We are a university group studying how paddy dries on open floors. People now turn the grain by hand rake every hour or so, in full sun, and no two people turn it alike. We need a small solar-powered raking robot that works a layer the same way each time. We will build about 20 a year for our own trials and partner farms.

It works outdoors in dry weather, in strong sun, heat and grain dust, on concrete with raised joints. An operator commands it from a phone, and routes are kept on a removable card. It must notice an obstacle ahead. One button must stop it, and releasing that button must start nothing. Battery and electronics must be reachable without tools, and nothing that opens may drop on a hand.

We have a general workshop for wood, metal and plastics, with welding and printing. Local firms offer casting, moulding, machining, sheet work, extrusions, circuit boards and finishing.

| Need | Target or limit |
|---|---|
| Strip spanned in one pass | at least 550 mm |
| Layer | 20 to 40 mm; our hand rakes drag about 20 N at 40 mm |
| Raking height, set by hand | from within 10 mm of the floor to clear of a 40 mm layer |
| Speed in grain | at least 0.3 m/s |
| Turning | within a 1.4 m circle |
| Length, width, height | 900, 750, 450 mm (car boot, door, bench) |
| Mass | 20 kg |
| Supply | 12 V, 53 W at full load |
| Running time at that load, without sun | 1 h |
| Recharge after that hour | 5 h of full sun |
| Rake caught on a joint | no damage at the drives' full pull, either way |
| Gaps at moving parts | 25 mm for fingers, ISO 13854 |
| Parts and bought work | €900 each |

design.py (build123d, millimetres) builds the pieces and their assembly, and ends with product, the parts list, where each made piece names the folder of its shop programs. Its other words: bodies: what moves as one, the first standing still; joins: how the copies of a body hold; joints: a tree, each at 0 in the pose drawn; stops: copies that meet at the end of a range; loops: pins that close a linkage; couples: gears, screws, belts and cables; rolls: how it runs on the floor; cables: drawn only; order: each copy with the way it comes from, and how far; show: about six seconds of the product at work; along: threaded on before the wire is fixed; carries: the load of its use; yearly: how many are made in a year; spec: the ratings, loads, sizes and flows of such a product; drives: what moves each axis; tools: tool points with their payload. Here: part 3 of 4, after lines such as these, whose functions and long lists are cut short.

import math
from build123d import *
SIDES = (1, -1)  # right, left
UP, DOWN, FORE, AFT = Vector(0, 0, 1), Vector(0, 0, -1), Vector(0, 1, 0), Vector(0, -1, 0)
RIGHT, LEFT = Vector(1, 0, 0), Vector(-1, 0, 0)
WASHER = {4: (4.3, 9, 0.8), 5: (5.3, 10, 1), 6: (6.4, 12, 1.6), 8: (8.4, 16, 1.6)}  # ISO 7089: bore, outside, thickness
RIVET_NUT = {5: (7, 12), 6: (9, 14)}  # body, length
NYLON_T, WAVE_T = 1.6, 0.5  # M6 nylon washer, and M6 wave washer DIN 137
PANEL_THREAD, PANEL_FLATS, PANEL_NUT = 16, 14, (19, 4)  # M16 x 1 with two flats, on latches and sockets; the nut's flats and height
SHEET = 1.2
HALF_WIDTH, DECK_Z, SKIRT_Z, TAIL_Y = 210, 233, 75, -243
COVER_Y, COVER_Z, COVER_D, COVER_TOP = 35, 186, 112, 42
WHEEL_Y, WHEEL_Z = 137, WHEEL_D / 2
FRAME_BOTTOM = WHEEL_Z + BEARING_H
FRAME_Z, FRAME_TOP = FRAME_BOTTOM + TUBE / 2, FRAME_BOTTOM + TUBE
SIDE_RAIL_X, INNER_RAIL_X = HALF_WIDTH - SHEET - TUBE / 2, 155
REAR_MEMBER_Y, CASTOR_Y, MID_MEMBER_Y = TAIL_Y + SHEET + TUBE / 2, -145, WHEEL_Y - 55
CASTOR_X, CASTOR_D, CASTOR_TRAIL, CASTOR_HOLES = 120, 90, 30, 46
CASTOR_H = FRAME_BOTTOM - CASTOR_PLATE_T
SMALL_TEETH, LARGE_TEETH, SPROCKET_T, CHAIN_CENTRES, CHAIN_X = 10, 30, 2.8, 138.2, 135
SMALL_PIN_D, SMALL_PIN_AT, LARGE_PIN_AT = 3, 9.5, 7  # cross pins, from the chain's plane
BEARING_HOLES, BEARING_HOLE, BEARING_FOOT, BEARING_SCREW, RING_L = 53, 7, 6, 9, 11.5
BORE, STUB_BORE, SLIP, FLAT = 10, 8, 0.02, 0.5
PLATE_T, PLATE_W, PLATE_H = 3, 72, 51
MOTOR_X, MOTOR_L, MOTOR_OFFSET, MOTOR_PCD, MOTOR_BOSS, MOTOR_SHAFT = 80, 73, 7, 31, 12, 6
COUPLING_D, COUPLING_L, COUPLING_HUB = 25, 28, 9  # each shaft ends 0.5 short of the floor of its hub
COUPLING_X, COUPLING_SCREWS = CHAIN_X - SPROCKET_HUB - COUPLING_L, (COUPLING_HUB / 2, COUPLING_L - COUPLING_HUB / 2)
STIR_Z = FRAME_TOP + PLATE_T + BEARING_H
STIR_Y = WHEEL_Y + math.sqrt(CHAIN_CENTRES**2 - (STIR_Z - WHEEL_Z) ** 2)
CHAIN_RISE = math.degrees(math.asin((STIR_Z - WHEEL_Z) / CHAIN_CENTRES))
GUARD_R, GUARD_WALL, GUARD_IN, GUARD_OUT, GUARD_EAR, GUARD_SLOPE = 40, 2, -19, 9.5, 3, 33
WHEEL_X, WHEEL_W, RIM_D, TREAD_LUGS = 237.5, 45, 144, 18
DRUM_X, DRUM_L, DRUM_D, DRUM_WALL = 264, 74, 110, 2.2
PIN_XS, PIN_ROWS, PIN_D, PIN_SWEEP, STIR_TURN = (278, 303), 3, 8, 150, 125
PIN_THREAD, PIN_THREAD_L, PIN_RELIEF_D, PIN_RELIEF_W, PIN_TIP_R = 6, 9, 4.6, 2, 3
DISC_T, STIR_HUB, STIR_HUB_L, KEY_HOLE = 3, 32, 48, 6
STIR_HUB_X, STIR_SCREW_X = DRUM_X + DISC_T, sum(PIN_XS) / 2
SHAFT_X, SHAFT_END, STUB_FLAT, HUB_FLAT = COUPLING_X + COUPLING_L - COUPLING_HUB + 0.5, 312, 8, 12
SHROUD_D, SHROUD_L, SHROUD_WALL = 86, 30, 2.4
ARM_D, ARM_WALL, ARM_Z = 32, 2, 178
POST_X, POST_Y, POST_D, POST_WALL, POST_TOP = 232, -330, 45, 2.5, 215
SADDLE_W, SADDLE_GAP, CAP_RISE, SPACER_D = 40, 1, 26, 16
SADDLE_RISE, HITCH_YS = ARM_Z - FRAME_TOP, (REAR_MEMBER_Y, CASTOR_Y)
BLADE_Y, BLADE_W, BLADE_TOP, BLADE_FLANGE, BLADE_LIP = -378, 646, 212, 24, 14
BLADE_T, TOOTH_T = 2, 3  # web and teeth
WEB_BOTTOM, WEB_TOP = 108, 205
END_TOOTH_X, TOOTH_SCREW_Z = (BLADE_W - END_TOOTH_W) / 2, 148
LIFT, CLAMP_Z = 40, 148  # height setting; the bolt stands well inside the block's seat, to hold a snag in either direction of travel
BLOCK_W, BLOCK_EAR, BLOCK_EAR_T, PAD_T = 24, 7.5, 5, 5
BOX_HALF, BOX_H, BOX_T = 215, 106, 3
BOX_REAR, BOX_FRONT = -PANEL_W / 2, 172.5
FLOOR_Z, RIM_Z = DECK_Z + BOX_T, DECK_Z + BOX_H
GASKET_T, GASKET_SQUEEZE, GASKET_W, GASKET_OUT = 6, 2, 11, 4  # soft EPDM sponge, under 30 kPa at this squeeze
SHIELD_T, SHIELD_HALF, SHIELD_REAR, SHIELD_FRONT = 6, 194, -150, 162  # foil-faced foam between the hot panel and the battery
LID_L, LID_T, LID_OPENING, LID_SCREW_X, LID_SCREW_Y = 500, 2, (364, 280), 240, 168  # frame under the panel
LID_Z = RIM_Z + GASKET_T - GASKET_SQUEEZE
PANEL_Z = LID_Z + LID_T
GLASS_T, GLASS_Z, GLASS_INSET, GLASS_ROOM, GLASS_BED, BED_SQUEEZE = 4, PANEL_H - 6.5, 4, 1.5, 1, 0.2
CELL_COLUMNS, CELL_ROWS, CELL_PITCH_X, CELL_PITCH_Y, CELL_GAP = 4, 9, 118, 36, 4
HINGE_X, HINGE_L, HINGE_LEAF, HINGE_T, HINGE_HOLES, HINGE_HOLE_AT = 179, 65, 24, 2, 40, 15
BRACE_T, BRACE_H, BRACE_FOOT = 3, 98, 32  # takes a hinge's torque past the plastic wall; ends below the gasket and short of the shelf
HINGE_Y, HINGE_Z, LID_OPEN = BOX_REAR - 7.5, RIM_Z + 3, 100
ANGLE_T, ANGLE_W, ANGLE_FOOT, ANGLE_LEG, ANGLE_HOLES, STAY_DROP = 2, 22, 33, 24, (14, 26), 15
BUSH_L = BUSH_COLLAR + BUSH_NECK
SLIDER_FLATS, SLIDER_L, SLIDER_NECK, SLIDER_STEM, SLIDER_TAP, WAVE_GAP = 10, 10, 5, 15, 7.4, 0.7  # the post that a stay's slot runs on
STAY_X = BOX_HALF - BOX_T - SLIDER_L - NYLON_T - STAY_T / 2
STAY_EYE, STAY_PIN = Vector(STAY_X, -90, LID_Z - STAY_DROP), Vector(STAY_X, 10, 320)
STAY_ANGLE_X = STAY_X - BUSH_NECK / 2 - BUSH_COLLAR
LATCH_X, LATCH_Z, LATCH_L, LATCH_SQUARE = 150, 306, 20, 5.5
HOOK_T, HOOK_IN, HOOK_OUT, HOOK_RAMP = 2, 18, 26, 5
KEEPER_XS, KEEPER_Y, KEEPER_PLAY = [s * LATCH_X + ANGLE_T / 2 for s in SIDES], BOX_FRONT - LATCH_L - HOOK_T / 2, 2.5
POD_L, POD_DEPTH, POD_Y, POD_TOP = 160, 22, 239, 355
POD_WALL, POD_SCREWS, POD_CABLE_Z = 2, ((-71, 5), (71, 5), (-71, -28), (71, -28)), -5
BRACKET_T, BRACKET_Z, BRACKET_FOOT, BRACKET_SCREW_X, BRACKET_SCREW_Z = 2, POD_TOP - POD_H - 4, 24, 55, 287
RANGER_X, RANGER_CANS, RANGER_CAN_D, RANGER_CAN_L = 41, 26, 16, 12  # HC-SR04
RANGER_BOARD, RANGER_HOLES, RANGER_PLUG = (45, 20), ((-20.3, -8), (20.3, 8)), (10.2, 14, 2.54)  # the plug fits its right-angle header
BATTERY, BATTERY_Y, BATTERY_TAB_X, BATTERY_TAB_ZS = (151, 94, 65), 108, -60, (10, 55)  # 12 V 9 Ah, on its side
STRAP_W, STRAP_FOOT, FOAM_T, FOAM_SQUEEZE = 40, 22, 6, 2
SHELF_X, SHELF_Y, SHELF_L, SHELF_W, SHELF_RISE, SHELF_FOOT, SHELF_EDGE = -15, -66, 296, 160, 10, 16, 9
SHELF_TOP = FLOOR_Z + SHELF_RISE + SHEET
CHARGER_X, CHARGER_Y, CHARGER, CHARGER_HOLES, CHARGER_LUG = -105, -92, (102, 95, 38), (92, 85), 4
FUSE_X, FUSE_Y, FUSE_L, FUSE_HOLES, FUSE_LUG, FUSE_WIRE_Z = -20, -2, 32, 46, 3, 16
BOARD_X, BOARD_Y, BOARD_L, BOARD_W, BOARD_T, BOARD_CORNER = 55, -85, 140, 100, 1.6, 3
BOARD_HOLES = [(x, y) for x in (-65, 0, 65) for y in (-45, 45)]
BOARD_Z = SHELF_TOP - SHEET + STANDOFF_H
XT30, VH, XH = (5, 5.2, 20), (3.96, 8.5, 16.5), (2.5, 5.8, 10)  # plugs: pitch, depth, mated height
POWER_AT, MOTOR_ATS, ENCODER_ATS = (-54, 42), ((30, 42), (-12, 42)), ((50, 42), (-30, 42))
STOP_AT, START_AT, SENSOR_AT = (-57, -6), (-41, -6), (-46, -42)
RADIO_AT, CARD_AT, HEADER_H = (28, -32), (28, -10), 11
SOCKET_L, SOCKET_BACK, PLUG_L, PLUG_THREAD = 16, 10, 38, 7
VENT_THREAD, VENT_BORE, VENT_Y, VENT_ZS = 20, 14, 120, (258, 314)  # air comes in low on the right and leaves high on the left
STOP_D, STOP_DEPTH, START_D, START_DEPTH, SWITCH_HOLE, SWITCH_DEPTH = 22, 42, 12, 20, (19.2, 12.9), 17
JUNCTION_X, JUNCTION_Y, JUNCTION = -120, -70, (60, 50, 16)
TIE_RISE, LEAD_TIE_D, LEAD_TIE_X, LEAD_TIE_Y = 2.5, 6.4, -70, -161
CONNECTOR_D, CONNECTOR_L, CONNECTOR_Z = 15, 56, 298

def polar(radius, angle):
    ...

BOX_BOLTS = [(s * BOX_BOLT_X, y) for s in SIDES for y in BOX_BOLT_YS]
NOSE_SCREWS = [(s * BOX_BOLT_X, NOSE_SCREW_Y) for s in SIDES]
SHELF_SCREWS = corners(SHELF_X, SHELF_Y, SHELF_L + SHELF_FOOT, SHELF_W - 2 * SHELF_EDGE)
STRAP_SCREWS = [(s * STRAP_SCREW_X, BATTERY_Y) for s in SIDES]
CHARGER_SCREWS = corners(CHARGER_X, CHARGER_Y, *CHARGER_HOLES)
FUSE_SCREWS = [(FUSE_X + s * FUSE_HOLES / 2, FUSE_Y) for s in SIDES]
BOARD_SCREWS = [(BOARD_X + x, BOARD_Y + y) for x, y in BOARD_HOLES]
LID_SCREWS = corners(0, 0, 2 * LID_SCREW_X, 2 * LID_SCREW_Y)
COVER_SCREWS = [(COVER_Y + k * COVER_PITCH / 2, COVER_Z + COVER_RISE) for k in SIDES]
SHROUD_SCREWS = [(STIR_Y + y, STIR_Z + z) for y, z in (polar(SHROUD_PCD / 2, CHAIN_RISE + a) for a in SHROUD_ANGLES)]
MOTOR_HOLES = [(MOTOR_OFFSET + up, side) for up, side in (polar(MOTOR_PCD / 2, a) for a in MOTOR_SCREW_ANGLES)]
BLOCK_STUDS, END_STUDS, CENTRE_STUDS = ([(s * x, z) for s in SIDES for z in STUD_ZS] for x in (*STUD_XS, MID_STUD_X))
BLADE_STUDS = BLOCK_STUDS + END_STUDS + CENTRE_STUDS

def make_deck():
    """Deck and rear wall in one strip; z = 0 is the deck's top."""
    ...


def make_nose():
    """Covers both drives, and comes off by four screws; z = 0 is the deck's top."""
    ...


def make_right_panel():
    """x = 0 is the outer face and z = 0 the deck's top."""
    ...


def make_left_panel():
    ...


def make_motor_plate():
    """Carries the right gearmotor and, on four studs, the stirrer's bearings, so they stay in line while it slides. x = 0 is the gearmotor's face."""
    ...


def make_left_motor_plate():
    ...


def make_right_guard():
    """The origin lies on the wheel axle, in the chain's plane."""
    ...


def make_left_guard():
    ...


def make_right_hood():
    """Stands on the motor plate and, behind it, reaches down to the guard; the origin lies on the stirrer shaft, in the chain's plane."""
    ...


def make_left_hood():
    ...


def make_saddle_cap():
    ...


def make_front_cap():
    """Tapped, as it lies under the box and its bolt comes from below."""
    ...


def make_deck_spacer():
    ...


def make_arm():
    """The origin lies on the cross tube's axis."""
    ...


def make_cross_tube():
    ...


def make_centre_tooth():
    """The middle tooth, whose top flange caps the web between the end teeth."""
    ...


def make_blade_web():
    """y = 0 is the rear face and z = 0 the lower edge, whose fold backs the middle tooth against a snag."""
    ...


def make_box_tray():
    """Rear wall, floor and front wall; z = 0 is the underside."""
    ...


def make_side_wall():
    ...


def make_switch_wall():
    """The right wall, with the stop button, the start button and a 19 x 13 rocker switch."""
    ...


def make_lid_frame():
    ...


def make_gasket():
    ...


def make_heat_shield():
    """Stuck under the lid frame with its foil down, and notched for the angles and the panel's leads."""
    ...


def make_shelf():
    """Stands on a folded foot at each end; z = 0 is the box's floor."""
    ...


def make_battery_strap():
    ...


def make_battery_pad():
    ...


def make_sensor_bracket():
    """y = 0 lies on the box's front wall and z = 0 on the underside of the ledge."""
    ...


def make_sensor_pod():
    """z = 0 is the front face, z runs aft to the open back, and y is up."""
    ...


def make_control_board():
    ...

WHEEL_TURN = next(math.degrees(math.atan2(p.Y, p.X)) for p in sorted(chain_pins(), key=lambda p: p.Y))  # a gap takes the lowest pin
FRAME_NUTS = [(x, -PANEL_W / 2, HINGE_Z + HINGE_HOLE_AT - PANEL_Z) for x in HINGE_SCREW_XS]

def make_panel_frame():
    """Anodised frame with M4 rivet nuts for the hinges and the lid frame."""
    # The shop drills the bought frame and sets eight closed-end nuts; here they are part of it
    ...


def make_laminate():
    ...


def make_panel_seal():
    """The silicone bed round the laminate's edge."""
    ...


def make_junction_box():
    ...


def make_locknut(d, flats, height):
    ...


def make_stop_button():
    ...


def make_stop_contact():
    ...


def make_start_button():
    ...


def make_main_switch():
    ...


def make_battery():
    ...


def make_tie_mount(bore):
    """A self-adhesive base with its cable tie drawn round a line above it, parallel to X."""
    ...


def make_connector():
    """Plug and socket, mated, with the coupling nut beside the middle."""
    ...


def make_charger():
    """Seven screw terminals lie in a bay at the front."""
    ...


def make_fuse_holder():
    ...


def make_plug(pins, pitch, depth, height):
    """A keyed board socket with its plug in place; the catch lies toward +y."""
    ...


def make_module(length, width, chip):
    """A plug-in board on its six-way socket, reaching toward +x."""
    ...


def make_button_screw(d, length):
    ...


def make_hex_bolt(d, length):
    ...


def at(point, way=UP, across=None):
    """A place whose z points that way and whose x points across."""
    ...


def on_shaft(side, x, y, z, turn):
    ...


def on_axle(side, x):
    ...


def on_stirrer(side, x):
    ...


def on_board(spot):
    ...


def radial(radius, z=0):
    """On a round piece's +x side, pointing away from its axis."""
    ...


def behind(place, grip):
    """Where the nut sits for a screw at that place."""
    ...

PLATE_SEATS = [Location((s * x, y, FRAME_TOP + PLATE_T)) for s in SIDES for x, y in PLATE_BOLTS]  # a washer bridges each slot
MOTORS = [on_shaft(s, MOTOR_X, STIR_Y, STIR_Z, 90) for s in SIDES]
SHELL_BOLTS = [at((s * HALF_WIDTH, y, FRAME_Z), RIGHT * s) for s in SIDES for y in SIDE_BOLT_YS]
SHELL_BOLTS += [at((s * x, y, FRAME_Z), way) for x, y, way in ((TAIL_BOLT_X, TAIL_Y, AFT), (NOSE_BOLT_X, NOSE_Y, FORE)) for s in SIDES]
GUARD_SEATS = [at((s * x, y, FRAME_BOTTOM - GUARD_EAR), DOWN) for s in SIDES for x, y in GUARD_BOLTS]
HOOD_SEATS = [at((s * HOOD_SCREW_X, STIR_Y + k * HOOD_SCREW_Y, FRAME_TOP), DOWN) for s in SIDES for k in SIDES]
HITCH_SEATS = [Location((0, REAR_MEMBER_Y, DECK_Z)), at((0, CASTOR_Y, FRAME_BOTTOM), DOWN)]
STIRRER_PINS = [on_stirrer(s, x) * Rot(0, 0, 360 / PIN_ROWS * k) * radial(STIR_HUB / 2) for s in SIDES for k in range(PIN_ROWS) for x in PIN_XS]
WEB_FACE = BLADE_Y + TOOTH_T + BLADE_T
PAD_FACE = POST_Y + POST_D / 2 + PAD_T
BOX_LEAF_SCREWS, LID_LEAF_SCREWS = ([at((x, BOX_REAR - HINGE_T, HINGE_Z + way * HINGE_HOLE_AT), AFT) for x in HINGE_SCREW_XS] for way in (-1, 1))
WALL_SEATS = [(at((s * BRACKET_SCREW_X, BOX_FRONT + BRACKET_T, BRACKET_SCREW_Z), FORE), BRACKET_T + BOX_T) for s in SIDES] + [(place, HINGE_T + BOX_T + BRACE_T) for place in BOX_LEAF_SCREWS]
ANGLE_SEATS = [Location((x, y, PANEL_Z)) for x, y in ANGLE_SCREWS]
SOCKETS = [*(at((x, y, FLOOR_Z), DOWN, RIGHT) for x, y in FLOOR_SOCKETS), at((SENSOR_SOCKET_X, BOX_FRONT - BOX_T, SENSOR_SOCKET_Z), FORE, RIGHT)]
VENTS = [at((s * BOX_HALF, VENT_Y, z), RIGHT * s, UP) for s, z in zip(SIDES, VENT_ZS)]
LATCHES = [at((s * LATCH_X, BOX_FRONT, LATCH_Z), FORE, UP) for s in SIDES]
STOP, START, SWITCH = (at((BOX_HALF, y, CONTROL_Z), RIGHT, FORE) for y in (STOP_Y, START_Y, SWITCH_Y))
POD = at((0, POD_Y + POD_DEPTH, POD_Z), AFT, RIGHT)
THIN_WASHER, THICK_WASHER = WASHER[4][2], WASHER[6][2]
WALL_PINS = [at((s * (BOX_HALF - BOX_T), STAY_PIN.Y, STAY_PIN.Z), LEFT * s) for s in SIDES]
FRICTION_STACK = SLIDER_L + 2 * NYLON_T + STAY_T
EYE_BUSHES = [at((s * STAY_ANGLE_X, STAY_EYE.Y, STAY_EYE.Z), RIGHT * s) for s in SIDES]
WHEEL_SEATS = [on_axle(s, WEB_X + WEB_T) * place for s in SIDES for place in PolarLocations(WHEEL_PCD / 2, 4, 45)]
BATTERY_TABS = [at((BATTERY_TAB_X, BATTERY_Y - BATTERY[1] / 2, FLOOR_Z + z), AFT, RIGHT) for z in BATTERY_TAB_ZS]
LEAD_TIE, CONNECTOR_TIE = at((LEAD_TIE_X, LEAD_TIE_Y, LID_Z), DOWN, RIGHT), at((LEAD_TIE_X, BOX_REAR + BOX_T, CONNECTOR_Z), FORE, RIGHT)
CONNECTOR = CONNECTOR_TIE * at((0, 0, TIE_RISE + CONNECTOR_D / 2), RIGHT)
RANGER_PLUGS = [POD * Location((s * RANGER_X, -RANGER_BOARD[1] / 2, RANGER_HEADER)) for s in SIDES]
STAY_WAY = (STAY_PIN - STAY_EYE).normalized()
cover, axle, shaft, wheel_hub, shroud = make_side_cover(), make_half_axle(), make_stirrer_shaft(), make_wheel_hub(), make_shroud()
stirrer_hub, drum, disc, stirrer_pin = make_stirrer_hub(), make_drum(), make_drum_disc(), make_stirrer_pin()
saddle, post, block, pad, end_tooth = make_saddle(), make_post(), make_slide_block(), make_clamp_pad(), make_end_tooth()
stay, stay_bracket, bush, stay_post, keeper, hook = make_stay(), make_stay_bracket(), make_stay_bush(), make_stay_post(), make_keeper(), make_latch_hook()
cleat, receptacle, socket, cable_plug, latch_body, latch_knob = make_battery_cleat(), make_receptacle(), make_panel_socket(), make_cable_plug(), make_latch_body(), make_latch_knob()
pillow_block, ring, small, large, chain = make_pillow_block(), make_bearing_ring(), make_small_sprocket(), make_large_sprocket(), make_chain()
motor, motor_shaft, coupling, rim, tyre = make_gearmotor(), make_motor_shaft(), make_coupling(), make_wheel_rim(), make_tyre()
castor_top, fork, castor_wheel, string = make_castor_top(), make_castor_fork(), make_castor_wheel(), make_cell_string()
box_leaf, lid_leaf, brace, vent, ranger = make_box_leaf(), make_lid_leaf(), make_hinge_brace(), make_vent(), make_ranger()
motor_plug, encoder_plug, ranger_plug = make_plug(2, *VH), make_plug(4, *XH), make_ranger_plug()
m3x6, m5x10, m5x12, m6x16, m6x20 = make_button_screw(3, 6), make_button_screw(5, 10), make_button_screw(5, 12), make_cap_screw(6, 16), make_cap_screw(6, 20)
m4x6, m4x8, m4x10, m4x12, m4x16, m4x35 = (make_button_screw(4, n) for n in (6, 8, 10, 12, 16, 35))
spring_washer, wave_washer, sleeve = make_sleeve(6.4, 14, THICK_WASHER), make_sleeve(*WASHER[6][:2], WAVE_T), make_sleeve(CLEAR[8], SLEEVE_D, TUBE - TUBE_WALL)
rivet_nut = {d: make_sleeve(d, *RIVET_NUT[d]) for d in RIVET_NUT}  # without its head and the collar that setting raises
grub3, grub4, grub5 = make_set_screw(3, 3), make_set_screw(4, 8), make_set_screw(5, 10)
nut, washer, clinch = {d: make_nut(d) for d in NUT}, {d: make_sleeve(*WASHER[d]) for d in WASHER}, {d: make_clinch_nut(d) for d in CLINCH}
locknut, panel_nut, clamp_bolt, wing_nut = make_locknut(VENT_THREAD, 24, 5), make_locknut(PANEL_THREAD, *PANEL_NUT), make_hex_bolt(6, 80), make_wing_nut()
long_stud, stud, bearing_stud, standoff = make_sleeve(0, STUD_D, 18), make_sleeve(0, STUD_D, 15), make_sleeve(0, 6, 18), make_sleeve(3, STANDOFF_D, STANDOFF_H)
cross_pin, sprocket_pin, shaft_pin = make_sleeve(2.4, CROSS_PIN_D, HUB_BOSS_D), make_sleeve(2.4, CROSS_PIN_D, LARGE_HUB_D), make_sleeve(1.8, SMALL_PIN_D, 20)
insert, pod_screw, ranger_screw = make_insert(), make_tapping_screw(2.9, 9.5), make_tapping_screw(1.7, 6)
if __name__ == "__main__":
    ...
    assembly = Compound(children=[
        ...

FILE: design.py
        *[on_axle(s, WHEEL_X) * tyre for s in SIDES],  # Tyre
        *[place * washer[5] for place in WHEEL_SEATS],  # Wheel washer
        *[place * Location((0, 0, WASHER[5][2])) * m5x12 for place in WHEEL_SEATS],  # Wheel screw
        Location((MOTOR_X, STIR_Y, FRAME_TOP)) * make_motor_plate(),  # Motor plate-1
        Location((-MOTOR_X, STIR_Y, FRAME_TOP)) * make_left_motor_plate(),  # Left motor plate-1
        *[place * washer[6] for place in PLATE_SEATS],  # Plate washer
        *[place * Location((0, 0, THICK_WASHER)) * m6x16 for place in PLATE_SEATS],  # Plate bolt
        *[behind(place, PLATE_T) * rivet_nut[6] for place in PLATE_SEATS],  # Plate nut
        *[place * motor for place in MOTORS],  # Gearmotor
        *[on_stirrer(s, MOTOR_X) * motor_shaft for s in SIDES],  # Motor shaft
        *[place * Location((x, y, PLATE_T)) * m3x6 for place in MOTORS for x, y in MOTOR_HOLES],  # Motor screw
        *[on_stirrer(s, COUPLING_X) * coupling for s in SIDES],  # Coupling
        *[on_stirrer(s, COUPLING_X + z) * radial(d / 2 - FLAT + 8) * grub4 for s in SIDES for z, d in zip(COUPLING_SCREWS, (MOTOR_SHAFT, STUB_BORE))],  # Drive screw
        *[on_stirrer(s, SHAFT_X) * shaft for s in SIDES],  # Stirrer shaft
        *[on_stirrer(s, CHAIN_X) * small for s in SIDES],  # Small sprocket
        *[on_stirrer(s, CHAIN_X - SMALL_PIN_AT) * radial(-10) * shaft_pin for s in SIDES],  # Shaft pin
        *[at((s * CHAIN_X, WHEEL_Y, WHEEL_Z), RIGHT, FORE) * chain for s in SIDES],  # Chain
        Location((CHAIN_X, WHEEL_Y, WHEEL_Z)) * make_right_guard(),  # Right guard-1
        Location((-CHAIN_X, WHEEL_Y, WHEEL_Z)) * make_left_guard(),  # Left guard-1
        *[place * m5x12 for place in GUARD_SEATS],  # Guard bolt
        *[behind(place, GUARD_EAR) * rivet_nut[5] for place in GUARD_SEATS],  # Guard nut
        Location((CHAIN_X, STIR_Y, STIR_Z)) * make_right_hood(),  # Right hood-1
        Location((-CHAIN_X, STIR_Y, STIR_Z)) * make_left_hood(),  # Left hood-1
        *[place * Location((0, 0, -PLATE_T)) * insert for place in HOOD_SEATS],  # Hood insert
        *[place * m4x10 for place in HOOD_SEATS],  # Hood screw
        *[on_stirrer(s, STIR_HUB_X) * stirrer_hub for s in SIDES],  # Stirrer hub
        *[on_stirrer(s, STIR_SCREW_X) * radial(BORE / 2 - FLAT + 10) * grub5 for s in SIDES],  # Hub screw
        *[on_stirrer(s, DRUM_X) * drum for s in SIDES],  # Drum
        *[on_stirrer(s, DRUM_X) * disc for s in SIDES],  # Drum disc
        *[place * stirrer_pin for place in STIRRER_PINS],  # Stirrer pin
        Location((0, 0, DECK_Z)) * make_deck(),  # Deck-1
        Location((0, 0, DECK_Z)) * make_nose(),  # Nose-1
        *[Location((x, y, DECK_Z)) * m5x10 for x, y in NOSE_SCREWS],  # Nose screw
        Location((HALF_WIDTH, 0, DECK_Z)) * make_right_panel(),  # Right panel-1
        Location((-HALF_WIDTH, 0, DECK_Z)) * make_left_panel(),  # Left panel-1
        *[place * m5x12 for place in SHELL_BOLTS],  # Shell bolt
        *[behind(place, SHEET) * rivet_nut[5] for place in SHELL_BOLTS],  # Shell nut
        *[at((s * (HALF_WIDTH - SHEET), y, z), LEFT * s) * clinch[4] for s in SIDES for y, z in COVER_SCREWS + SHROUD_SCREWS],  # Panel nut
        *[at((x, y, DECK_Z - 2 * SHEET), DOWN) * clinch[5] for x, y in sorted(BOX_BOLTS + NOSE_SCREWS, reverse=True)],  # Ledge nut
        *[at((x, y, DECK_Z - SHEET), DOWN) * clinch[4] for x, y in SHELF_SCREWS],  # Deck nut
        *[at((x, y, DECK_Z - SHEET), DOWN) * clinch[5] for x, y in STRAP_SCREWS],  # Strap nut
        *[at((s * HALF_WIDTH, COVER_Y, COVER_Z), RIGHT * s, FORE * s) * cover for s in SIDES],  # Side cover
        *[at((s * (HALF_WIDTH + SHEET), y, z), RIGHT * s) * m4x6 for s in SIDES for y, z in COVER_SCREWS],  # Cover screw
        *[on_shaft(s, HALF_WIDTH, STIR_Y, STIR_Z, CHAIN_RISE) * shroud for s in SIDES],  # Shroud
        *[at((s * (HALF_WIDTH + SHROUD_L), y, z), RIGHT * s) * m4x35 for s in SIDES for y, z in SHROUD_SCREWS],  # Shroud screw
        *[Location((0, y, FRAME_TOP)) * saddle for y in HITCH_YS],  # Saddle
        at((0, REAR_MEMBER_Y, ARM_Z + CAP_RISE), DOWN, RIGHT) * make_saddle_cap(),  # Saddle cap-1
        at((0, CASTOR_Y, ARM_Z + CAP_RISE), DOWN, RIGHT) * make_front_cap(),  # Front cap-1
        Location((0, REAR_MEMBER_Y, ARM_Z + CAP_RISE)) * make_deck_spacer(),  # Deck spacer-1
        *[place * washer[8] for place in HITCH_SEATS],  # Hitch washer
        HITCH_SEATS[0] * Location((0, 0, THICK_WASHER)) * make_hex_bolt(8, 130),  # Deck bolt-1
        HITCH_SEATS[1] * Location((0, 0, THICK_WASHER)) * make_hex_bolt(8, 90),  # Hitch bolt-1
        at((0, REAR_MEMBER_Y, FRAME_BOTTOM), DOWN) * nut[8],  # Hitch nut-1
        Location((0, POST_Y, ARM_Z)) * make_arm(),  # Arm-1
        Location((0, POST_Y, ARM_Z)) * make_cross_tube(),  # Cross tube-1
        *[Location((s * POST_X, POST_Y, POST_TOP)) * post for s in SIDES],  # Post
        Location((0, BLADE_Y + TOOTH_T, WEB_BOTTOM)) * make_blade_web(),  # Blade web-1
        Location((0, BLADE_Y, BLADE_TOP)) * make_centre_tooth(),  # Centre tooth-1
        *[Location((s * END_TOOTH_X, BLADE_Y, BLADE_TOP)) * end_tooth for s in SIDES],  # End tooth
        *[at((x, BLADE_Y, z), FORE) * long_stud for x, z in BLOCK_STUDS],  # Block stud
        *[at((x, BLADE_Y, z), FORE) * stud for x, z in END_STUDS],  # End stud
        *[at((x, BLADE_Y, z), FORE) * stud for x, z in CENTRE_STUDS],  # Centre stud
        at((0, BLADE_Y, TOOTH_SCREW_Z), AFT) * make_button_screw(5, 16),  # Tooth screw-1
        *[at((x, WEB_FACE + BLOCK_EAR_T * (abs(x) == POST_X), z), FORE) * nut[5] for x, z in (*BLADE_STUDS, (0, TOOTH_SCREW_Z))],  # Tooth nut
        *[at((s * POST_X, WEB_FACE, CLAMP_Z), FORE, LEFT) * block for s in SIDES],  # Slide block
        *[at((s * POST_X, WEB_FACE + 4.4, CLAMP_Z), AFT, RIGHT) * clamp_bolt for s in SIDES],  # Clamp bolt
        *[at((s * POST_X, PAD_FACE, CLAMP_Z), AFT, RIGHT) * pad for s in SIDES],  # Clamp pad
        *[at((s * POST_X, PAD_FACE, CLAMP_Z), FORE) * spring_washer for s in SIDES],  # Clamp washer
        *[at((s * POST_X, PAD_FACE + THICK_WASHER, CLAMP_Z), FORE, UP) * wing_nut for s in SIDES],  # Wing nut
        Location((0, 0, DECK_Z)) * make_box_tray(),  # Box tray-1
        at((-BOX_HALF, 0, DECK_Z), RIGHT, FORE) * make_side_wall(),  # Side wall-1
        at((BOX_HALF - BOX_T, 0, DECK_Z), RIGHT, FORE) * make_switch_wall(),  # Switch wall-1
        *[Location((s * HINGE_X, BOX_REAR + BOX_T, FLOOR_Z)) * brace for s in SIDES],  # Hinge brace
        *[Location((x, y, FLOOR_Z + BRACE_T * (y < 0))) * washer[5] for x, y in BOX_BOLTS],  # Box washer
        *[Location((x, y, FLOOR_Z + BRACE_T * (y < 0) + WASHER[5][2])) * m5x12 for x, y in BOX_BOLTS],  # Box bolt
        *[place * socket for place in SOCKETS],  # Panel socket
        *[place * Location((0, 0, BOX_T)) * panel_nut for place in SOCKETS],  # Socket nut
        *[place * Location((0, 0, SOCKET_L)) * cable_plug for place in SOCKETS[:2]],  # Motor connector
        SOCKETS[2] * Location((0, 0, SOCKET_L)) * cable_plug,  # Sensor connector-1
        *[place * vent for place in VENTS],  # Vent
        *[behind(place, BOX_T) * locknut for place in VENTS],  # Locknut
        STOP * make_stop_button(),  # Stop button-1
        behind(STOP, BOX_T) * make_stop_contact(),  # Stop contact-1
        START * make_start_button(),  # Start button-1
        behind(START, BOX_T) * make_locknut(START_D, 15, 2.5),  # Start nut-1
        SWITCH * make_main_switch(),  # Main switch-1
        *[place * latch_body for place in LATCHES],  # Latch body
        *[place * latch_knob for place in LATCHES],  # Latch knob
        *[behind(place, BOX_T) * panel_nut for place in LATCHES],  # Latch nut
        *[place * Location((0, 0, -LATCH_L - HOOK_T)) * hook for place in LATCHES],  # Latch hook
        *[behind(place, LATCH_L + HOOK_T) * washer[4] for place in LATCHES],  # Hook washer
        *[behind(place, LATCH_L + HOOK_T + THIN_WASHER) * m4x8 for place in LATCHES],  # Hook screw
        Location((0, BOX_FRONT, BRACKET_Z)) * make_sensor_bracket(),  # Sensor bracket-1
        *[place * m4x12 for place, _ in WALL_SEATS[:2]],  # Wall screw
        *[place * m4x16 for place, _ in WALL_SEATS[2:]],  # Hinge screw
        *[behind(place, grip) * washer[4] for place, grip in WALL_SEATS],  # Wall washer
        *[behind(place, grip + THIN_WASHER) * nut[4] for place, grip in WALL_SEATS],  # Wall nut
        POD * make_sensor_pod(),  # Sensor pod-1
        *[POD * Location((x, y, POD_DEPTH + BRACKET_T)) * pod_screw for x, y in POD_SCREWS],  # Pod screw
        *[POD * Location((s * RANGER_X, 0, 0)) * ranger for s in SIDES],  # Ranger
        *[POD * Location((s * RANGER_X + x, y, RANGER_CAN_L + BOARD_T)) * ranger_screw for s in SIDES for x, y in RANGER_HOLES],  # Ranger screw
        *[place * ranger_plug for place in RANGER_PLUGS],  # Ranger plug
        *[at((0, BATTERY_Y, FLOOR_Z), UP, RIGHT * s) * cleat for s in SIDES],  # Battery cleat
        Location((0, BATTERY_Y, FLOOR_Z)) * make_battery(),  # Battery-1
        *[place * receptacle for place in BATTERY_TABS],  # Battery receptacle
        Location((0, BATTERY_Y, FLOOR_Z + BATTERY[2] - FOAM_SQUEEZE)) * make_battery_pad(),  # Battery pad-1
        Location((0, BATTERY_Y, FLOOR_Z + BOX_T)) * make_battery_strap(),  # Battery strap-1
        *[Location((x, y, FLOOR_Z + BOX_T + SHEET)) * m5x12 for x, y in STRAP_SCREWS],  # Strap screw
        Location((SHELF_X, SHELF_Y, FLOOR_Z)) * make_shelf(),  # Shelf-1
        *[Location((x, y, FLOOR_Z + SHEET)) * m4x10 for x, y in SHELF_SCREWS],  # Shelf screw
        *[at((x, y, SHELF_TOP - SHEET), DOWN) * clinch[4] for x, y in CHARGER_SCREWS + FUSE_SCREWS],  # Shelf nut
        *[Location((x, y, SHELF_TOP - SHEET)) * standoff for x, y in BOARD_SCREWS],  # Standoff
        Location((CHARGER_X, CHARGER_Y, SHELF_TOP)) * make_charger(),  # Charge controller-1
        Location((FUSE_X, FUSE_Y, SHELF_TOP)) * make_fuse_holder(),  # Fuse holder-1
        *[Location((x, y, SHELF_TOP + lug)) * m4x8 for points, lug in ((CHARGER_SCREWS, CHARGER_LUG), (FUSE_SCREWS, FUSE_LUG)) for x, y in points],  # Case screw
        Location((BOARD_X, BOARD_Y, BOARD_Z)) * make_control_board(),  # Control board-1
        *[Location(on_board(spot)) * m3x6 for spot in BOARD_HOLES],  # Board screw
        Location(on_board(POWER_AT)) * make_plug(2, *XT30),  # Power plug-1
        *[Location(on_board(spot)) * motor_plug for spot in MOTOR_ATS],  # Motor plug
        *[Location(on_board(spot)) * encoder_plug for spot in ENCODER_ATS],  # Encoder plug
        Location(on_board(STOP_AT)) * make_plug(5, *XH),  # Stop plug-1
        Location(on_board(START_AT)) * make_plug(2, *XH),  # Start plug-1
        Location(on_board(SENSOR_AT)) * make_plug(6, *XH),  # Sensor plug-1
        Location(on_board(RADIO_AT)) * make_module(37, 16, (27, 13, 2.2)),  # Radio module-1
        Location(on_board(CARD_AT)) * make_module(42, 24, (15, 15, 2)),  # Card module-1
        Location((0, 0, PANEL_Z)) * make_panel_frame(),  # Panel frame-1
        Location((0, 0, PANEL_Z + GLASS_Z)) * make_laminate(),  # Panel laminate-1
        Location((0, 0, PANEL_Z + GLASS_Z)) * make_panel_seal(),  # Panel seal-1
        *[Location((0, 0, PANEL_Z + GLASS_Z + GLASS_T)) * place * string for place in GridLocations(CELL_PITCH_X, 0, CELL_COLUMNS, 1)],  # Cell string
        Location((JUNCTION_X, JUNCTION_Y, PANEL_Z + GLASS_Z)) * make_junction_box(),  # Junction box-1
        Location((0, 0, LID_Z)) * make_lid_frame(),  # Lid frame-1
        Location((0, 0, LID_Z - GASKET_T)) * make_gasket(),  # Gasket-1
        Location((0, 0, LID_Z - SHIELD_T)) * make_heat_shield(),  # Heat shield-1
        *[place * m4x10 for place in (*(at((x, y, LID_Z), DOWN) for x, y in LID_SCREWS), *LID_LEAF_SCREWS)],  # Frame screw
        *[Location((s * HINGE_X, HINGE_Y, HINGE_Z)) * box_leaf for s in SIDES],  # Box leaf
        *[Location((s * HINGE_X, HINGE_Y, HINGE_Z)) * lid_leaf for s in SIDES],  # Lid leaf

        LEAD_TIE * make_tie_mount(LEAD_TIE_D),  # Lead tie-1
        CONNECTOR_TIE * make_tie_mount(CONNECTOR_D),  # Connector tie-1
        CONNECTOR * make_connector(),  # Panel connector-1
        *[at((s * STAY_ANGLE_X, STAY_EYE.Y, LID_Z), UP, RIGHT * s) * stay_bracket for s in SIDES],  # Stay bracket
        *[Location((x, KEEPER_Y, LID_Z)) * keeper for x in KEEPER_XS],  # Keeper
        *[place * Location((0, 0, THIN_WASHER)) * m4x12 for place in ANGLE_SEATS],  # Angle screw
        *[place * washer[4] for place in ANGLE_SEATS],  # Angle washer
        *[behind(place, ANGLE_T + LID_T) * nut[4] for place in ANGLE_SEATS],  # Angle nut
        *[at((s * STAY_X, STAY_EYE.Y, STAY_EYE.Z), RIGHT * s, STAY_WAY) * stay for s in SIDES],  # Stay
        *[place * bush for place in EYE_BUSHES],  # Stay bush
        *[place * Location((0, 0, BUSH_L)) * washer[4] for place in EYE_BUSHES],  # Stay washer
        *[place * Location((0, 0, BUSH_L + THIN_WASHER)) * m4x16 for place in EYE_BUSHES],  # Stay screw
        *[place * stay_post for place in WALL_PINS],  # Stay post
        *[place * Location((0, 0, z)) * washer[6] for place in WALL_PINS for z in (SLIDER_L, FRICTION_STACK - NYLON_T)],  # Friction washer
        *[place * Location((0, 0, FRICTION_STACK)) * wave_washer for place in WALL_PINS],  # Wave washer
        *[place * Location((0, 0, FRICTION_STACK + WAVE_GAP)) * washer[6] for place in WALL_PINS],  # Post washer
        *[place * Location((0, 0, FRICTION_STACK + WAVE_GAP + THICK_WASHER)) * nut[6] for place in WALL_PINS],  # Post nut
        *[behind(place, BOX_T) * washer[4] for place in WALL_PINS],  # Pin washer
        *[behind(place, BOX_T + THIN_WASHER) * m4x10 for place in WALL_PINS],  # Pin screw
        *[behind(place, ANGLE_T) * nut[4] for place in EYE_BUSHES],  # Stay nut
    ])


# ---------------------------------------------------------------- product


def copies(name, count, first=1):
    return [f"{name}-{k}" for k in range(first, first + count)]


def of_side(side, name, count=1, skip=0, take=None):
    """That side's copies of a piece which each side has count of."""
    return copies(name, take or count - skip, 1 + skip + count * SIDES.index(side))


def one(side, name):
    return of_side(side, name)[0]


def made(name, material, finish, **more):
    return {name: dict(folder=name.lower().replace(" ", "_"), material=material, finish=finish, **more)}


def unit(name, finish, material, grams, **more):
    return dict(bought=name, finish=finish, material=material, grams=grams, **more)


def thread(d, pitch, start, end, male=False):
    return {"male": male, "d": d, "pitch": pitch, "from": list(start), "to": list(end)}


def radial_thread(d, pitch, z, outer, inner, angle=0):
    return thread(d, pitch, (*polar(outer, angle), z), (*polar(inner, angle), z))


STEEL, SHEET_ALU, BAR_ALU, TUBE_ALU, STAINLESS = "mild steel S235", "aluminium 5052-H32", "aluminium 6061-T6", "aluminium 6063-T6", "stainless steel 304"
RED, AMBER, YELLOW, BLACK, WHITE = "#c8231b paint", "#f2ac0c paint", "#d8bc1c paint", "black paint", "#ece8e4 plastic"
# The buttons, main switch, latches, sockets and vents are sold with a thin gasket under the flange, drawn as part of them
PANEL = "solar panel 20 W 17.2 V 1.16 A, 535 x 365 x 25, IP65 junction box"
GEARMOTOR = "DC gear motor 37 mm 12 V with Hall encoder, 110 rpm at 1.1 N m, stalls at 2.6 N m and 5 A"
PILLOW, WHEEL = "KP000 pillow block bearing 10 mm, rubber sealed", "wheel 200 x 45 with lugged rubber tyre"
CASTOR, HINGE, QUARTER_TURN = "swivel castor 90 mm, 115 high", "stainless friction hinge 65 x 48, 4 N m", "quarter-turn latch M16 for a double-D hole, with wing knob and detent, IP65 with panel gasket"
TIE = unit("self-adhesive mount 19 x 19 with cable tie", "black plastic", "PA6", 1)
BLIND_NUT = {d: unit(f"blind rivet nut M{d}, knurled, flush head", "zinc steel", "steel", grams, threads=[thread(d, pitch, (0, 0, 0), (0, 0, RIVET_NUT[d][1]))]) for d, pitch, grams in ((5, 0.8, 1.8), (6, 1, 3.2))}
M16_NUT = unit("panel nut M16 x 1", "zinc steel", "steel", 4, threads=[thread(PANEL_THREAD, 1, (0, 0, 0), (0, 0, PANEL_NUT[1]))])
CABLE_PLUG = unit("keyed cable plug IP67, 2 x 10 A and 4 x 2 A, with screw ring M16", "black plastic", "PA6", 10, threads=[thread(PANEL_THREAD, 1, (0, 0, -PLUG_THREAD), (0, 0, 0))])
# Thread locker holds the stirrer pins and each machine screw that has no nylon-insert nut or spring washer; it is not listed as a join
STANDARD = {
    "ISO4762 M6x16": ("Castor bolt", "Plate bolt"), "ISO4762 M6x20": ("Axle bolt",), "ISO4017 M6x80": ("Clamp bolt",), "ISO4017 M8x130": ("Deck bolt",), "ISO4017 M8x90": ("Hitch bolt",),
    "ISO7380 M3x6": ("Motor screw", "Board screw"), "ISO7380 M4x6": ("Cover screw",), "ISO7380 M4x8": ("Case screw", "Hook screw"), "ISO7380 M4x10": ("Frame screw", "Hood screw", "Shelf screw", "Pin screw"),
    "ISO7380 M4x12": ("Wall screw", "Angle screw"), "ISO7380 M4x16": ("Stay screw", "Hinge screw"), "ISO7380 M4x35": ("Shroud screw",),
    "ISO7380 M5x10": ("Nose screw",), "ISO7380 M5x12": ("Box bolt", "Wheel screw", "Strap screw", "Guard bolt", "Shell bolt"), "ISO7380 M5x16": ("Tooth screw",),
    "ISO4026 M3x3": ("Ring screw",), "ISO4026 M4x8": ("Drive screw",), "ISO4026 M5x10": ("Hub screw",), "TAPPING 2.9x9.5": ("Pod screw",), "TAPPING 1.7x6": ("Ranger screw",),
    "ISO10511 M4": ("Wall nut", "Angle nut", "Stay nut"), "ISO7040 M5": ("Tooth nut",), "ISO7040 M6": ("Castor nut", "Bearing nut", "Post nut"), "ISO7040 M8": ("Hitch nut",), "DIN315 M6": ("Wing nut",),
    "ISO7089 M4": ("Hook washer", "Angle washer", "Stay washer"), "ISO7089 M5": ("Wheel washer",), "ISO7089 M6": ("Post washer", "Plate washer"), "ISO7089 M8": ("Hitch washer",), "DIN137 M6": ("Wave washer",),
    "CLINCH M4": ("Panel nut", "Deck nut", "Shelf nut"), "CLINCH M5": ("Strap nut", "Ledge nut"), "STANDOFF M3x8": ("Standoff",), "STUD M6x18": ("Bearing stud",),
}

pieces = {name: {"bought": standard, "finish": "zinc steel"} for standard, names in STANDARD.items() for name in names}
pieces |= {name: {"bought": standard} for name, standard in (("Wall washer", "NYLON M4"), ("Pin washer", "NYLON M4"), ("Box washer", "NYLON M5"))}  # these seal the box
pieces["Hood insert"], pieces["Friction washer"] = {"bought": "INSERT M4x8"}, {"bought": "NYLON M6"}
pieces |= {name: {"bought": f"STUD M5x{length}", "finish": finish} for name, length, finish in (("Block stud", 18, AMBER), ("End stud", 15, AMBER), ("Centre stud", 15, RED))}  # heads coated with the tooth
for material, finish, names in (
    (STEEL, BLACK, ("Side rail", "Inner rail", "Hitch member", "Mid member", "Front member", "Castor plate")),
    (SHEET_ALU, RED, ("Deck", "Nose", "Right panel", "Left panel", "Centre tooth", "Sensor bracket")),
    (SHEET_ALU, AMBER, ("End tooth",)),
    (SHEET_ALU, YELLOW, ("Blade web", "Side cover")),
    (SHEET_ALU, "aluminium", ("Motor plate", "Left motor plate", "Shelf", "Battery strap", "Hinge brace")),
    (BAR_ALU, BLACK, ("Saddle", "Saddle cap", "Front cap")),
    (BAR_ALU, "aluminium", ("Deck spacer",)),
    (TUBE_ALU, "#6c6c76 paint", ("Arm", "Cross tube")),
    (STAINLESS, "stainless steel", ("Stay", "Stay bracket", "Keeper", "Latch hook")),
    ("stainless steel 303", "stainless steel", ("Half axle", "Stirrer shaft", "Stay bush", "Stay post")),
    ("ASA", WHITE, ("Box tray", "Side wall", "Switch wall", "Battery cleat")),
    (SHEET_ALU, "#ece8e4 paint", ("Lid frame",)),
    ("ASA", "black plastic", ("Shroud", "Sensor pod", "Slide block", "Clamp pad", "Drum disc")),
    ("PA12", "black plastic", ("Right guard", "Left guard", "Right hood", "Left hood")),
    ("foam", "black foam", ("Gasket", "Battery pad")),
    ("foam", "light grey foam", ("Heat shield",)),
    ("FR4", "green", ("Control board",)),
):
    for name in names:
        pieces |= made(name, material, finish)
pieces |= made("Post", TUBE_ALU, "#44444c paint", inside=BLACK)
pieces |= made("Drum", "PVC", "#8e9096 plastic", inside="black plastic")
pieces |= made("Stirrer pin", BAR_ALU, "#33291f paint", threads=[thread(PIN_THREAD, 1, (0, 0, -PIN_THREAD_L), (0, 0, -PIN_RELIEF_W), True)])
pieces |= made("Wheel hub", BAR_ALU, "aluminium")
pieces |= made("Stirrer hub", BAR_ALU, BLACK, threads=[radial_thread(PIN_THREAD, 1, x - STIR_HUB_X, STIR_HUB / 2, BORE / 2, 360 / PIN_ROWS * k) for x in PIN_XS for k in range(PIN_ROWS)])
pieces |= {
    "Hitch sleeve": unit("steel spacer tube 12 x 9 x 19", "zinc steel", STEEL, 7.4),
    "Clamp washer": unit("conical spring washer DIN 6796 M6", "zinc steel", "spring steel", 1.4),  # drawn pressed flat
    "Cross pin": unit("slotted spring pin ISO 8752 4 x 20", "stainless steel", "stainless spring steel 301", 1.2),  # 4.5 across when free; drawn closed
    "Sprocket pin": unit("slotted spring pin ISO 8752 4 x 30", "stainless steel", "stainless spring steel 301", 1.8),
    "Shaft pin": unit("slotted spring pin ISO 8752 3 x 20", "stainless steel", "stainless spring steel 301", 0.7),
    "Start button": unit("sealed push button 12 mm IP65 with panel gasket, 1 NO 24 V 2 A", "green plastic", "PA6", 5, threads=[thread(START_D, 0.75, (0, 0, 0), (0, 0, -12), True)]),
    "Start nut": unit("panel nut M12 x 0.75", "zinc steel", "steel", 1.5, threads=[thread(START_D, 0.75, (0, 0, 0), (0, 0, 2.5))]),
    "Main switch": unit("sealed rocker switch IP65 with panel gasket, 12 V 16 A, for a 19 x 13 cut-out", "black plastic", "PA6", 5),
    "Battery receptacle": unit("insulated crimp receptacle 4.8, 15 A", "blue plastic", "PA6", 1),
    "Lead tie": TIE,
    "Connector tie": TIE,
    "Panel connector": unit("keyed inline connector IP67, 2-way 5 A, plug and socket", "black plastic", "PA6", 14),
    "Panel socket": unit("keyed panel socket M16 IP67, 2 x 10 A and 4 x 2 A, rear mounted, with leads", "black plastic", "PA6", 6, threads=[thread(PANEL_THREAD, 1, (0, 0, 0), (0, 0, SOCKET_L), True)]),
    "Socket nut": M16_NUT,
    "Motor connector": CABLE_PLUG,
    "Sensor connector": CABLE_PLUG,
    "Guard nut": BLIND_NUT[5],
    "Shell nut": BLIND_NUT[5],
    "Axle nut": BLIND_NUT[6],
    "Plate nut": BLIND_NUT[6],
    "Pillow block": unit(PILLOW, "zinc", "zinc", 45),
    "Bearing ring": unit(PILLOW, "steel", "bearing steel 100Cr6", 12, threads=[radial_thread(3, 0.5, BEARING_SCREW, 7.5, BORE / 2)]),
    "Small sprocket": unit("sprocket ANSI 25, 10 teeth, bore 8, with pin hole 3", "blackened steel", "steel C45", 25),
    "Large sprocket": unit("sprocket ANSI 25, 30 teeth, bore 10, with pin hole 4", "blackened steel", "steel C45", 115),
    "Chain": unit("roller chain ANSI 25, 64 links with joining link", "blackened steel", "steel C45", 57),
    "Gearmotor": unit(GEARMOTOR, "zinc steel", "steel", 215, threads=[thread(3, 0.5, (x, y, 0), (x, y, -4)) for x, y in MOTOR_HOLES]),
    "Motor shaft": unit(GEARMOTOR, "steel", "steel", 10),
    "Coupling": unit("Oldham coupling 6 to 8, 25 x 28, hubs 9 deep, 4 N m", "aluminium", "aluminium", 30, threads=[radial_thread(4, 0.7, z, COUPLING_D / 2, d / 2) for z, d in zip(COUPLING_SCREWS, (MOTOR_SHAFT, STUB_BORE))]),
    "Wheel rim": unit(WHEEL, "black plastic", "PP", 130),
    "Tyre": unit(WHEEL, "black rubber", "rubber", 420),
    "Castor top": unit(CASTOR, "zinc steel", "steel", 85),
    "Castor fork": unit(CASTOR, "zinc steel", "steel", 110),
    "Castor wheel": unit(CASTOR, "black rubber", "rubber", 95),
    "Panel frame": unit(PANEL, "#e4e4e6 paint", "aluminium", 430, threads=[*(thread(4, 0.7, (x, y, 0), (x, y, 9)) for x, y in LID_SCREWS), *(thread(4, 0.7, (x, y, z), (x, y + 9, z)) for x, y, z in FRAME_NUTS)]),
    "Panel laminate": unit(PANEL, "#dfe4f0 plastic", "glass", 1460),
    "Panel seal": unit(PANEL, "white rubber", "silicone", 20),
    "Cell string": unit(PANEL, "#1a2750 plastic", "silicon", 15),
    "Junction box": unit(PANEL, "black plastic", "PC", 30),
    "Box leaf": unit(HINGE, "#e4e4e6 paint", STAINLESS, 65),
    "Lid leaf": unit(HINGE, "#e4e4e6 paint", STAINLESS, 40),
    "Latch body": unit(QUARTER_TURN, "chrome", "zinc", 24, threads=[thread(PANEL_THREAD, 1, (0, 0, 0), (0, 0, 0.5 - LATCH_L), True)]),
    "Latch knob": unit(QUARTER_TURN, "black paint", "zinc", 20, threads=[thread(4, 0.7, (0, 0, 0.2 - LATCH_L - HOOK_T), (0, 0, 10 - LATCH_L - HOOK_T))]),
    "Latch nut": M16_NUT,
    "Locknut": unit("nylon locknut M20 x 1.5", "black plastic", "PA6", 1.2, threads=[thread(VENT_THREAD, 1.5, (0, 0, 0), (0, 0, 5))]),
    "Vent": unit("hooded vent M20 x 1.5 with dust gauze and panel gasket, 0.9 cm2 free", "grey plastic", "PA6", 6, threads=[thread(VENT_THREAD, 1.5, (0, 0, 0), (0, 0, -9), True)]),
    "Stop button": unit("emergency stop button 22 mm, latching mushroom head, IP65 with panel gasket", "red plastic", "PC", 25, threads=[thread(STOP_D, 1.5, (0, 0, 0), (0, 0, -13), True)]),
    "Stop contact": unit("stop switch contact block 2 NC 24 V 6 A with collar nut", "black plastic", "PA6", 28, threads=[thread(STOP_D, 1.5, (0, 0, 0), (0, 0, 11))]),
    "Battery": unit("sealed lead-acid battery 12 V 9 Ah, 151 x 65 x 94, with 4.8 tabs", "#26262a plastic", "ABS", 2600),
    "Charge controller": unit("solar charge controller 12 V 20 A", "#c9c6bc plastic", "ABS", 140),
    "Fuse holder": unit("blade fuse holder with fuse 32 V 15 A", "black plastic", "PA6", 15),
    "Power plug": unit("XT30 connector 2-way 15 A, socket and plug", "yellow plastic", "PA6", 2),
    "Motor plug": unit("JST VH connector 2-way 10 A, socket and plug", "white plastic", "PA6", 2),
    "Encoder plug": unit("JST XH connector 4-way 3 A, socket and plug", "white plastic", "PA6", 1),
    "Stop plug": unit("JST XH connector 5-way 3 A, socket and plug", "white plastic", "PA6", 1),
    "Start plug": unit("JST XH connector 2-way 3 A, socket and plug", "white plastic", "PA6", 1),
    "Sensor plug": unit("JST XH connector 6-way 3 A, socket and plug", "white plastic", "PA6", 1),
    "Ranger plug": unit("crimp connector 4-way 2.54, 1 A", "black plastic", "PA6", 0.6),
    "Radio module": unit("Bluetooth module HC-05 5 V 0.2 W on its socket", "#1f5fb0 plastic", "FR4", 5),
    "Card module": unit("micro SD card module 5 V 0.4 W on its socket", "#1f5fb0 plastic", "FR4", 6),
    "Ranger": unit("ultrasonic sensor HC-SR04 5 V 0.1 W", "aluminium", "FR4", 9),
}

HANDS = {1: "right", -1: "left"}
PLUGS = ["Power plug-1", *copies("Motor plug", 2), *copies("Encoder plug", 2), "Stop plug-1", "Start plug-1", "Sensor plug-1", "Radio module-1", "Card module-1"]
PLATES = {1: "Motor plate-1", -1: "Left motor plate-1"}
SOLAR = ["Panel frame-1", "Panel laminate-1", "Panel seal-1", *copies("Cell string", CELL_COLUMNS), "Junction box-1"]
TEETH = ["End tooth-1", "End tooth-2", "Centre tooth-1"]
TOOTH_STUDS = {one(s, "End tooth"): of_side(s, "Block stud", 2) + of_side(s, "End stud", 2) for s in SIDES} | {"Centre tooth-1": copies("Centre stud", 4)}

bodies = {
    "chassis": ["Side rail-1"],
    "blade": ["Blade web-1", *TEETH, *(stud for studs in TOOTH_STUDS.values() for stud in studs), "Tooth screw-1", *copies("Tooth nut", 13),
              *(c for name in ("Slide block", "Clamp bolt", "Clamp pad", "Clamp washer") for c in copies(name, 2))],
    "lid": [*SOLAR, "Lid frame-1", "Gasket-1", "Heat shield-1", "Lead tie-1", *(c for name in ("Frame screw", "Angle screw", "Angle washer", "Angle nut") for c in copies(name, 8)),
            *(c for name in ("Lid leaf", "Keeper", "Stay bracket", "Stay bush", "Stay washer", "Stay screw", "Stay nut") for c in copies(name, 2))],
    **{f"{hand} stay": [one(s, "Stay")] for s, hand in HANDS.items()},
    **{f"{hand} latch": [one(s, name) for name in ("Latch knob", "Latch hook", "Hook washer", "Hook screw")] for s, hand in HANDS.items()},
}
joints = [
    {"name": "blade height", "type": "slide", "on": "chassis", "moves": "blade", "at": [0, POST_Y, CLAMP_Z], "axis": UP, "range": [0, LIFT],
     "after": {"right wing nut": 720, "left wing nut": 720}, "holds_by": ["Clamp pad-1", "Post-1"]},
    *({"name": f"{hand} latch", "type": "hinge", "on": "chassis", "moves": f"{hand} latch", "at": [s * LATCH_X, BOX_FRONT, LATCH_Z], "axis": AFT, "range": [0, 90],
       "holds_by": [one(s, "Latch knob"), one(s, "Latch body")]} for s, hand in HANDS.items()),
    {"name": "lid", "type": "hinge", "on": "chassis", "moves": "lid", "at": [0, HINGE_Y, HINGE_Z], "axis": RIGHT, "range": [0, LID_OPEN],
     "after": {"right latch": 90, "left latch": 90}, "holds_by": ["Lid leaf-1", "Box leaf-1"]},
    *({"name": f"{hand} stay", "type": "hinge", "on": "lid", "moves": f"{hand} stay", "at": [s * STAY_X, STAY_EYE.Y, STAY_EYE.Z], "axis": RIGHT} for s, hand in HANDS.items()),
]
# The hinges' 8 N m hold the lid's 5 N m at any angle; each post's lock nut is set for 30 N of drag on its stay, which brakes the lid further
loops = [{"between": [f"{hand} stay", "chassis"], "type": "slot", "at": [s * STAY_X, STAY_PIN.Y, STAY_PIN.Z], "axis": RIGHT, "along": STAY_WAY} for s, hand in HANDS.items()]
stops = [
    *({"joint": "blade height", "at": end, "between": ["Clamp bolt-1", "Post-1"]} for end in (0, LIFT)),
    *({"joint": f"{hand} latch", "at": end, "between": [one(s, "Latch knob"), one(s, "Latch body")]} for s, hand in HANDS.items() for end in (0, 90)),
    {"joint": "lid", "at": 0, "between": ["Gasket-1", "Box tray-1"]},
    *({"joint": "lid", "at": LID_OPEN, "between": [one(s, "Stay"), one(s, "Stay post")]} for s in SIDES),
]
joins = [
    ["Arm-1", "Cross tube-1", "weld"],  # TIG, like the posts; the steel frame is MIG welded, and gets its rivet nuts after coating
    *([part, "Box tray-1", "glue"] for part in ("Side wall-1", "Switch wall-1")),  # solvent cement
    *([part, "Panel laminate-1", "glue"] for part in SOLAR[2:]),  # laminated and bonded by the panel's maker
    ["Gasket-1", "Lid frame-1", "glue"], ["Heat shield-1", "Lid frame-1", "glue"], ["Battery pad-1", "Battery strap-1", "glue"],  # self-adhesive foam
    *([nut, member, "crimp"] for first, member in ((7, "Hitch member-1"), (9, "Front member-1")) for nut in copies("Shell nut", 2, first)),
    ["Lid frame-1", "Panel frame-1", "glue"], ["Box tray-1", "Deck-1", "glue"],  # bedded in sealant, and screwed
    ["Main switch-1", "Switch wall-1", "snap"],
    ["Lead tie-1", "Lid frame-1", "glue"], ["Connector tie-1", "Box tray-1", "glue"], ["Panel connector-1", "Connector tie-1", "tie"],
    *([receptacle, "Battery-1", "press"] for receptacle in copies("Battery receptacle", 2)),  # pushed on by hand and held by its spring lips
    *([one(s, "Ranger plug"), one(s, "Ranger"), "press"] for s in SIDES),  # likewise
    *([plug, "Control board-1", "solder"] for plug in PLUGS),  # only the socket is soldered; its plug or module pulls out
    *([nut, "Deck-1", "press"] for nut in copies("Deck nut", 4) + copies("Strap nut", 2)),
    *([nut, "Shelf-1", "press"] for nut in copies("Shelf nut", 6) + copies("Standoff", 6)),
    *([stud, tooth, "press"] for tooth, studs in TOOTH_STUDS.items() for stud in studs),
]
WHEEL_PEAK = 7  # N m
couples, drives = [], []
for s, hand in HANDS.items():
    bodies[f"{hand} wheel"] = [*(one(s, name) for name in ("Half axle", "Large sprocket", "Sprocket pin", "Wheel hub", "Cross pin", "Wheel rim", "Tyre")),
                               *of_side(s, "Wheel screw", 4), *of_side(s, "Wheel washer", 4), *of_side(s, "Bearing ring", 4, take=2), *of_side(s, "Ring screw", 4, take=2)]
    bodies[f"{hand} stirrer"] = [*(one(s, name) for name in ("Stirrer shaft", "Motor shaft", "Coupling", "Small sprocket", "Shaft pin", "Stirrer hub", "Hub screw", "Drum", "Drum disc")),
                                 *of_side(s, "Drive screw", 2), *of_side(s, "Stirrer pin", 2 * PIN_ROWS), *of_side(s, "Bearing ring", 4, skip=2), *of_side(s, "Ring screw", 4, skip=2)]
    for body, name in (("swivel", "Castor fork"), ("castor", "Castor wheel"), ("wing nut", "Wing nut")):
        bodies[f"{hand} {body}"] = [one(s, name)]
    for body, on, point, axis in (("wheel", "chassis", (s * WHEEL_X, WHEEL_Y, WHEEL_Z), LEFT), ("stirrer", "chassis", (s * SIDE_RAIL_X, STIR_Y, STIR_Z), LEFT),
                                  ("swivel", "chassis", (s * CASTOR_X, CASTOR_Y, CASTOR_H), UP), ("castor", f"{hand} swivel", (s * CASTOR_X, CASTOR_Y - CASTOR_TRAIL, CASTOR_D / 2), LEFT)):
        joints.append({"name": f"{hand} {body}", "type": "hinge", "on": on, "moves": f"{hand} {body}", "at": point, "axis": axis})
    joints.append({"name": f"{hand} wing nut", "type": "screw", "on": "blade", "moves": f"{hand} wing nut", "at": [s * POST_X, PAD_FACE, CLAMP_Z], "axis": FORE, "pitch": 1, "range": [0, 12 * 360], "comes_out": True})
    couples.append({"follows": f"{hand} stirrer", "drive": f"{hand} wheel", "between": [one(s, "Small sprocket"), one(s, "Large sprocket")], "belt": one(s, "Chain"), "ratio": LARGE_TEETH / SMALL_TEETH})
    # 1.1 N m at 110 rpm, and 2.6 N m stalled, through 3:1 of chain at 92%
    drives.append({"joint": f"{hand} wheel", "by": [one(s, "Gearmotor"), one(s, "Motor shaft")], "rated": 3, "peak": WHEEL_PEAK, "speed": 220})
    joins += [[one(s, "Side rail"), member, "weld"] for member in ("Hitch member-1", "Hitch member-2", "Mid member-1")]
    joins += [[one(s, "Inner rail"), member, "weld"] for member in ("Mid member-1", "Front member-1")]
    joins += [[one(s, "Castor plate"), "Hitch member-2", "weld"], [one(s, "Post"), "Cross tube-1", "weld"], [one(s, "Drum disc"), one(s, "Drum"), "glue"]]
    joins += [[one(s, pin), one(s, hub), "press"] for pin, hub in (("Cross pin", "Wheel hub"), ("Sprocket pin", "Large sprocket"), ("Shaft pin", "Small sprocket"))]
    joins += [[nut, one(s, "Inner rail" if k > 1 else "Side rail"), "crimp"] for k, nut in enumerate(of_side(s, "Axle nut", 4))]
    joins += [[nut, tube, "crimp"] for nut, tube in zip(of_side(s, "Plate nut", 3), (one(s, "Side rail"), one(s, "Inner rail"), "Front member-1"))]
    joins += [[stud, PLATES[s], "press"] for stud in of_side(s, "Bearing stud", 4)]
    joins += [[insert, f"{hand.title()} hood-1", "press"] for insert in of_side(s, "Hood insert", 2)]  # knurled, and melted in
    joins += [[nut, one(s, "Side rail"), "crimp"] for nut in of_side(s, "Shell nut", 3)]
    joins += [[nut, tube, "crimp"] for nut, tube in zip(of_side(s, "Guard nut", 2), ("Mid member-1", one(s, "Inner rail")))]
    joins += [[nut, f"{hand.title()} panel-1", "press"] for nut in of_side(s, "Panel nut", 4) + of_side(s, "Ledge nut", 3)]


def put(names, way=None, travel=30, **more):
    return {"put": [names] if isinstance(names, str) else names, **({"from": way, "travel": travel} if way else {}), **more}


def group(name, steps, way=None, travel=30, **more):
    """Built aside, then put in as one."""
    return [{"group": name, "steps": steps}, put("@" + name, way, travel, **more)]


def drive_steps(s):
    out, hand = RIGHT * s, HANDS[s]
    axle_flat, shaft_flat = Vector(0, *polar(1, WHEEL_TURN)), Vector(0, *polar(1, STIR_TURN))
    blocks = list(zip(of_side(s, "Pillow block", 4), of_side(s, "Bearing ring", 4)))
    return [
        *group(f"{hand} axle", [
            put(one(s, "Half axle")), put(list(blocks[0]), out, 70), put(list(blocks[1]), -out, 60), put(of_side(s, "Ring screw", 4, take=2), DOWN),
            put(one(s, "Large sprocket"), -out), put(one(s, "Sprocket pin"), axle_flat, 40), put(one(s, "Wheel hub"), out, 40), put(one(s, "Cross pin"), axle_flat),
        ], DOWN, 60),
        put(of_side(s, "Axle bolt", 4), DOWN),
        *group(f"{hand} drive", [
            put(PLATES[s]), put(of_side(s, "Bearing stud", 4), DOWN), put([one(s, "Gearmotor"), one(s, "Motor shaft")], -out), put(of_side(s, "Motor screw", 4), out), put(one(s, "Coupling"), out),
            *(put(list(pair), UP, 40) for pair in blocks[2:]), put(one(s, "Small sprocket"), UP), put(one(s, "Stirrer shaft"), out, 110), put(one(s, "Shaft pin"), shaft_flat),
            put(of_side(s, "Bearing nut", 4), UP), put(of_side(s, "Drive screw", 2), shaft_flat), put(of_side(s, "Ring screw", 4, skip=2), UP),
        ], UP, 60),
        put(of_side(s, "Plate washer", 3), UP), put(of_side(s, "Plate bolt", 3), UP),
        put(one(s, "Chain"), in_place="wound"),  # laid round open with the plate slid back, and closed by its joining link; drawn as one piece
        *group(f"{hand} hood", [put(f"{hand.title()} hood-1"), put(of_side(s, "Hood insert", 2), DOWN, 12)], UP, 50), put(of_side(s, "Hood screw", 2), DOWN),
        put(f"{hand.title()} guard-1", DOWN, 80), put(of_side(s, "Guard bolt", 2), DOWN, 40),
        put([one(s, name) for name in ("Castor top", "Castor fork", "Castor wheel")], DOWN), put(of_side(s, "Castor bolt", 4), UP), put(of_side(s, "Castor nut", 4), DOWN, 12),
    ]
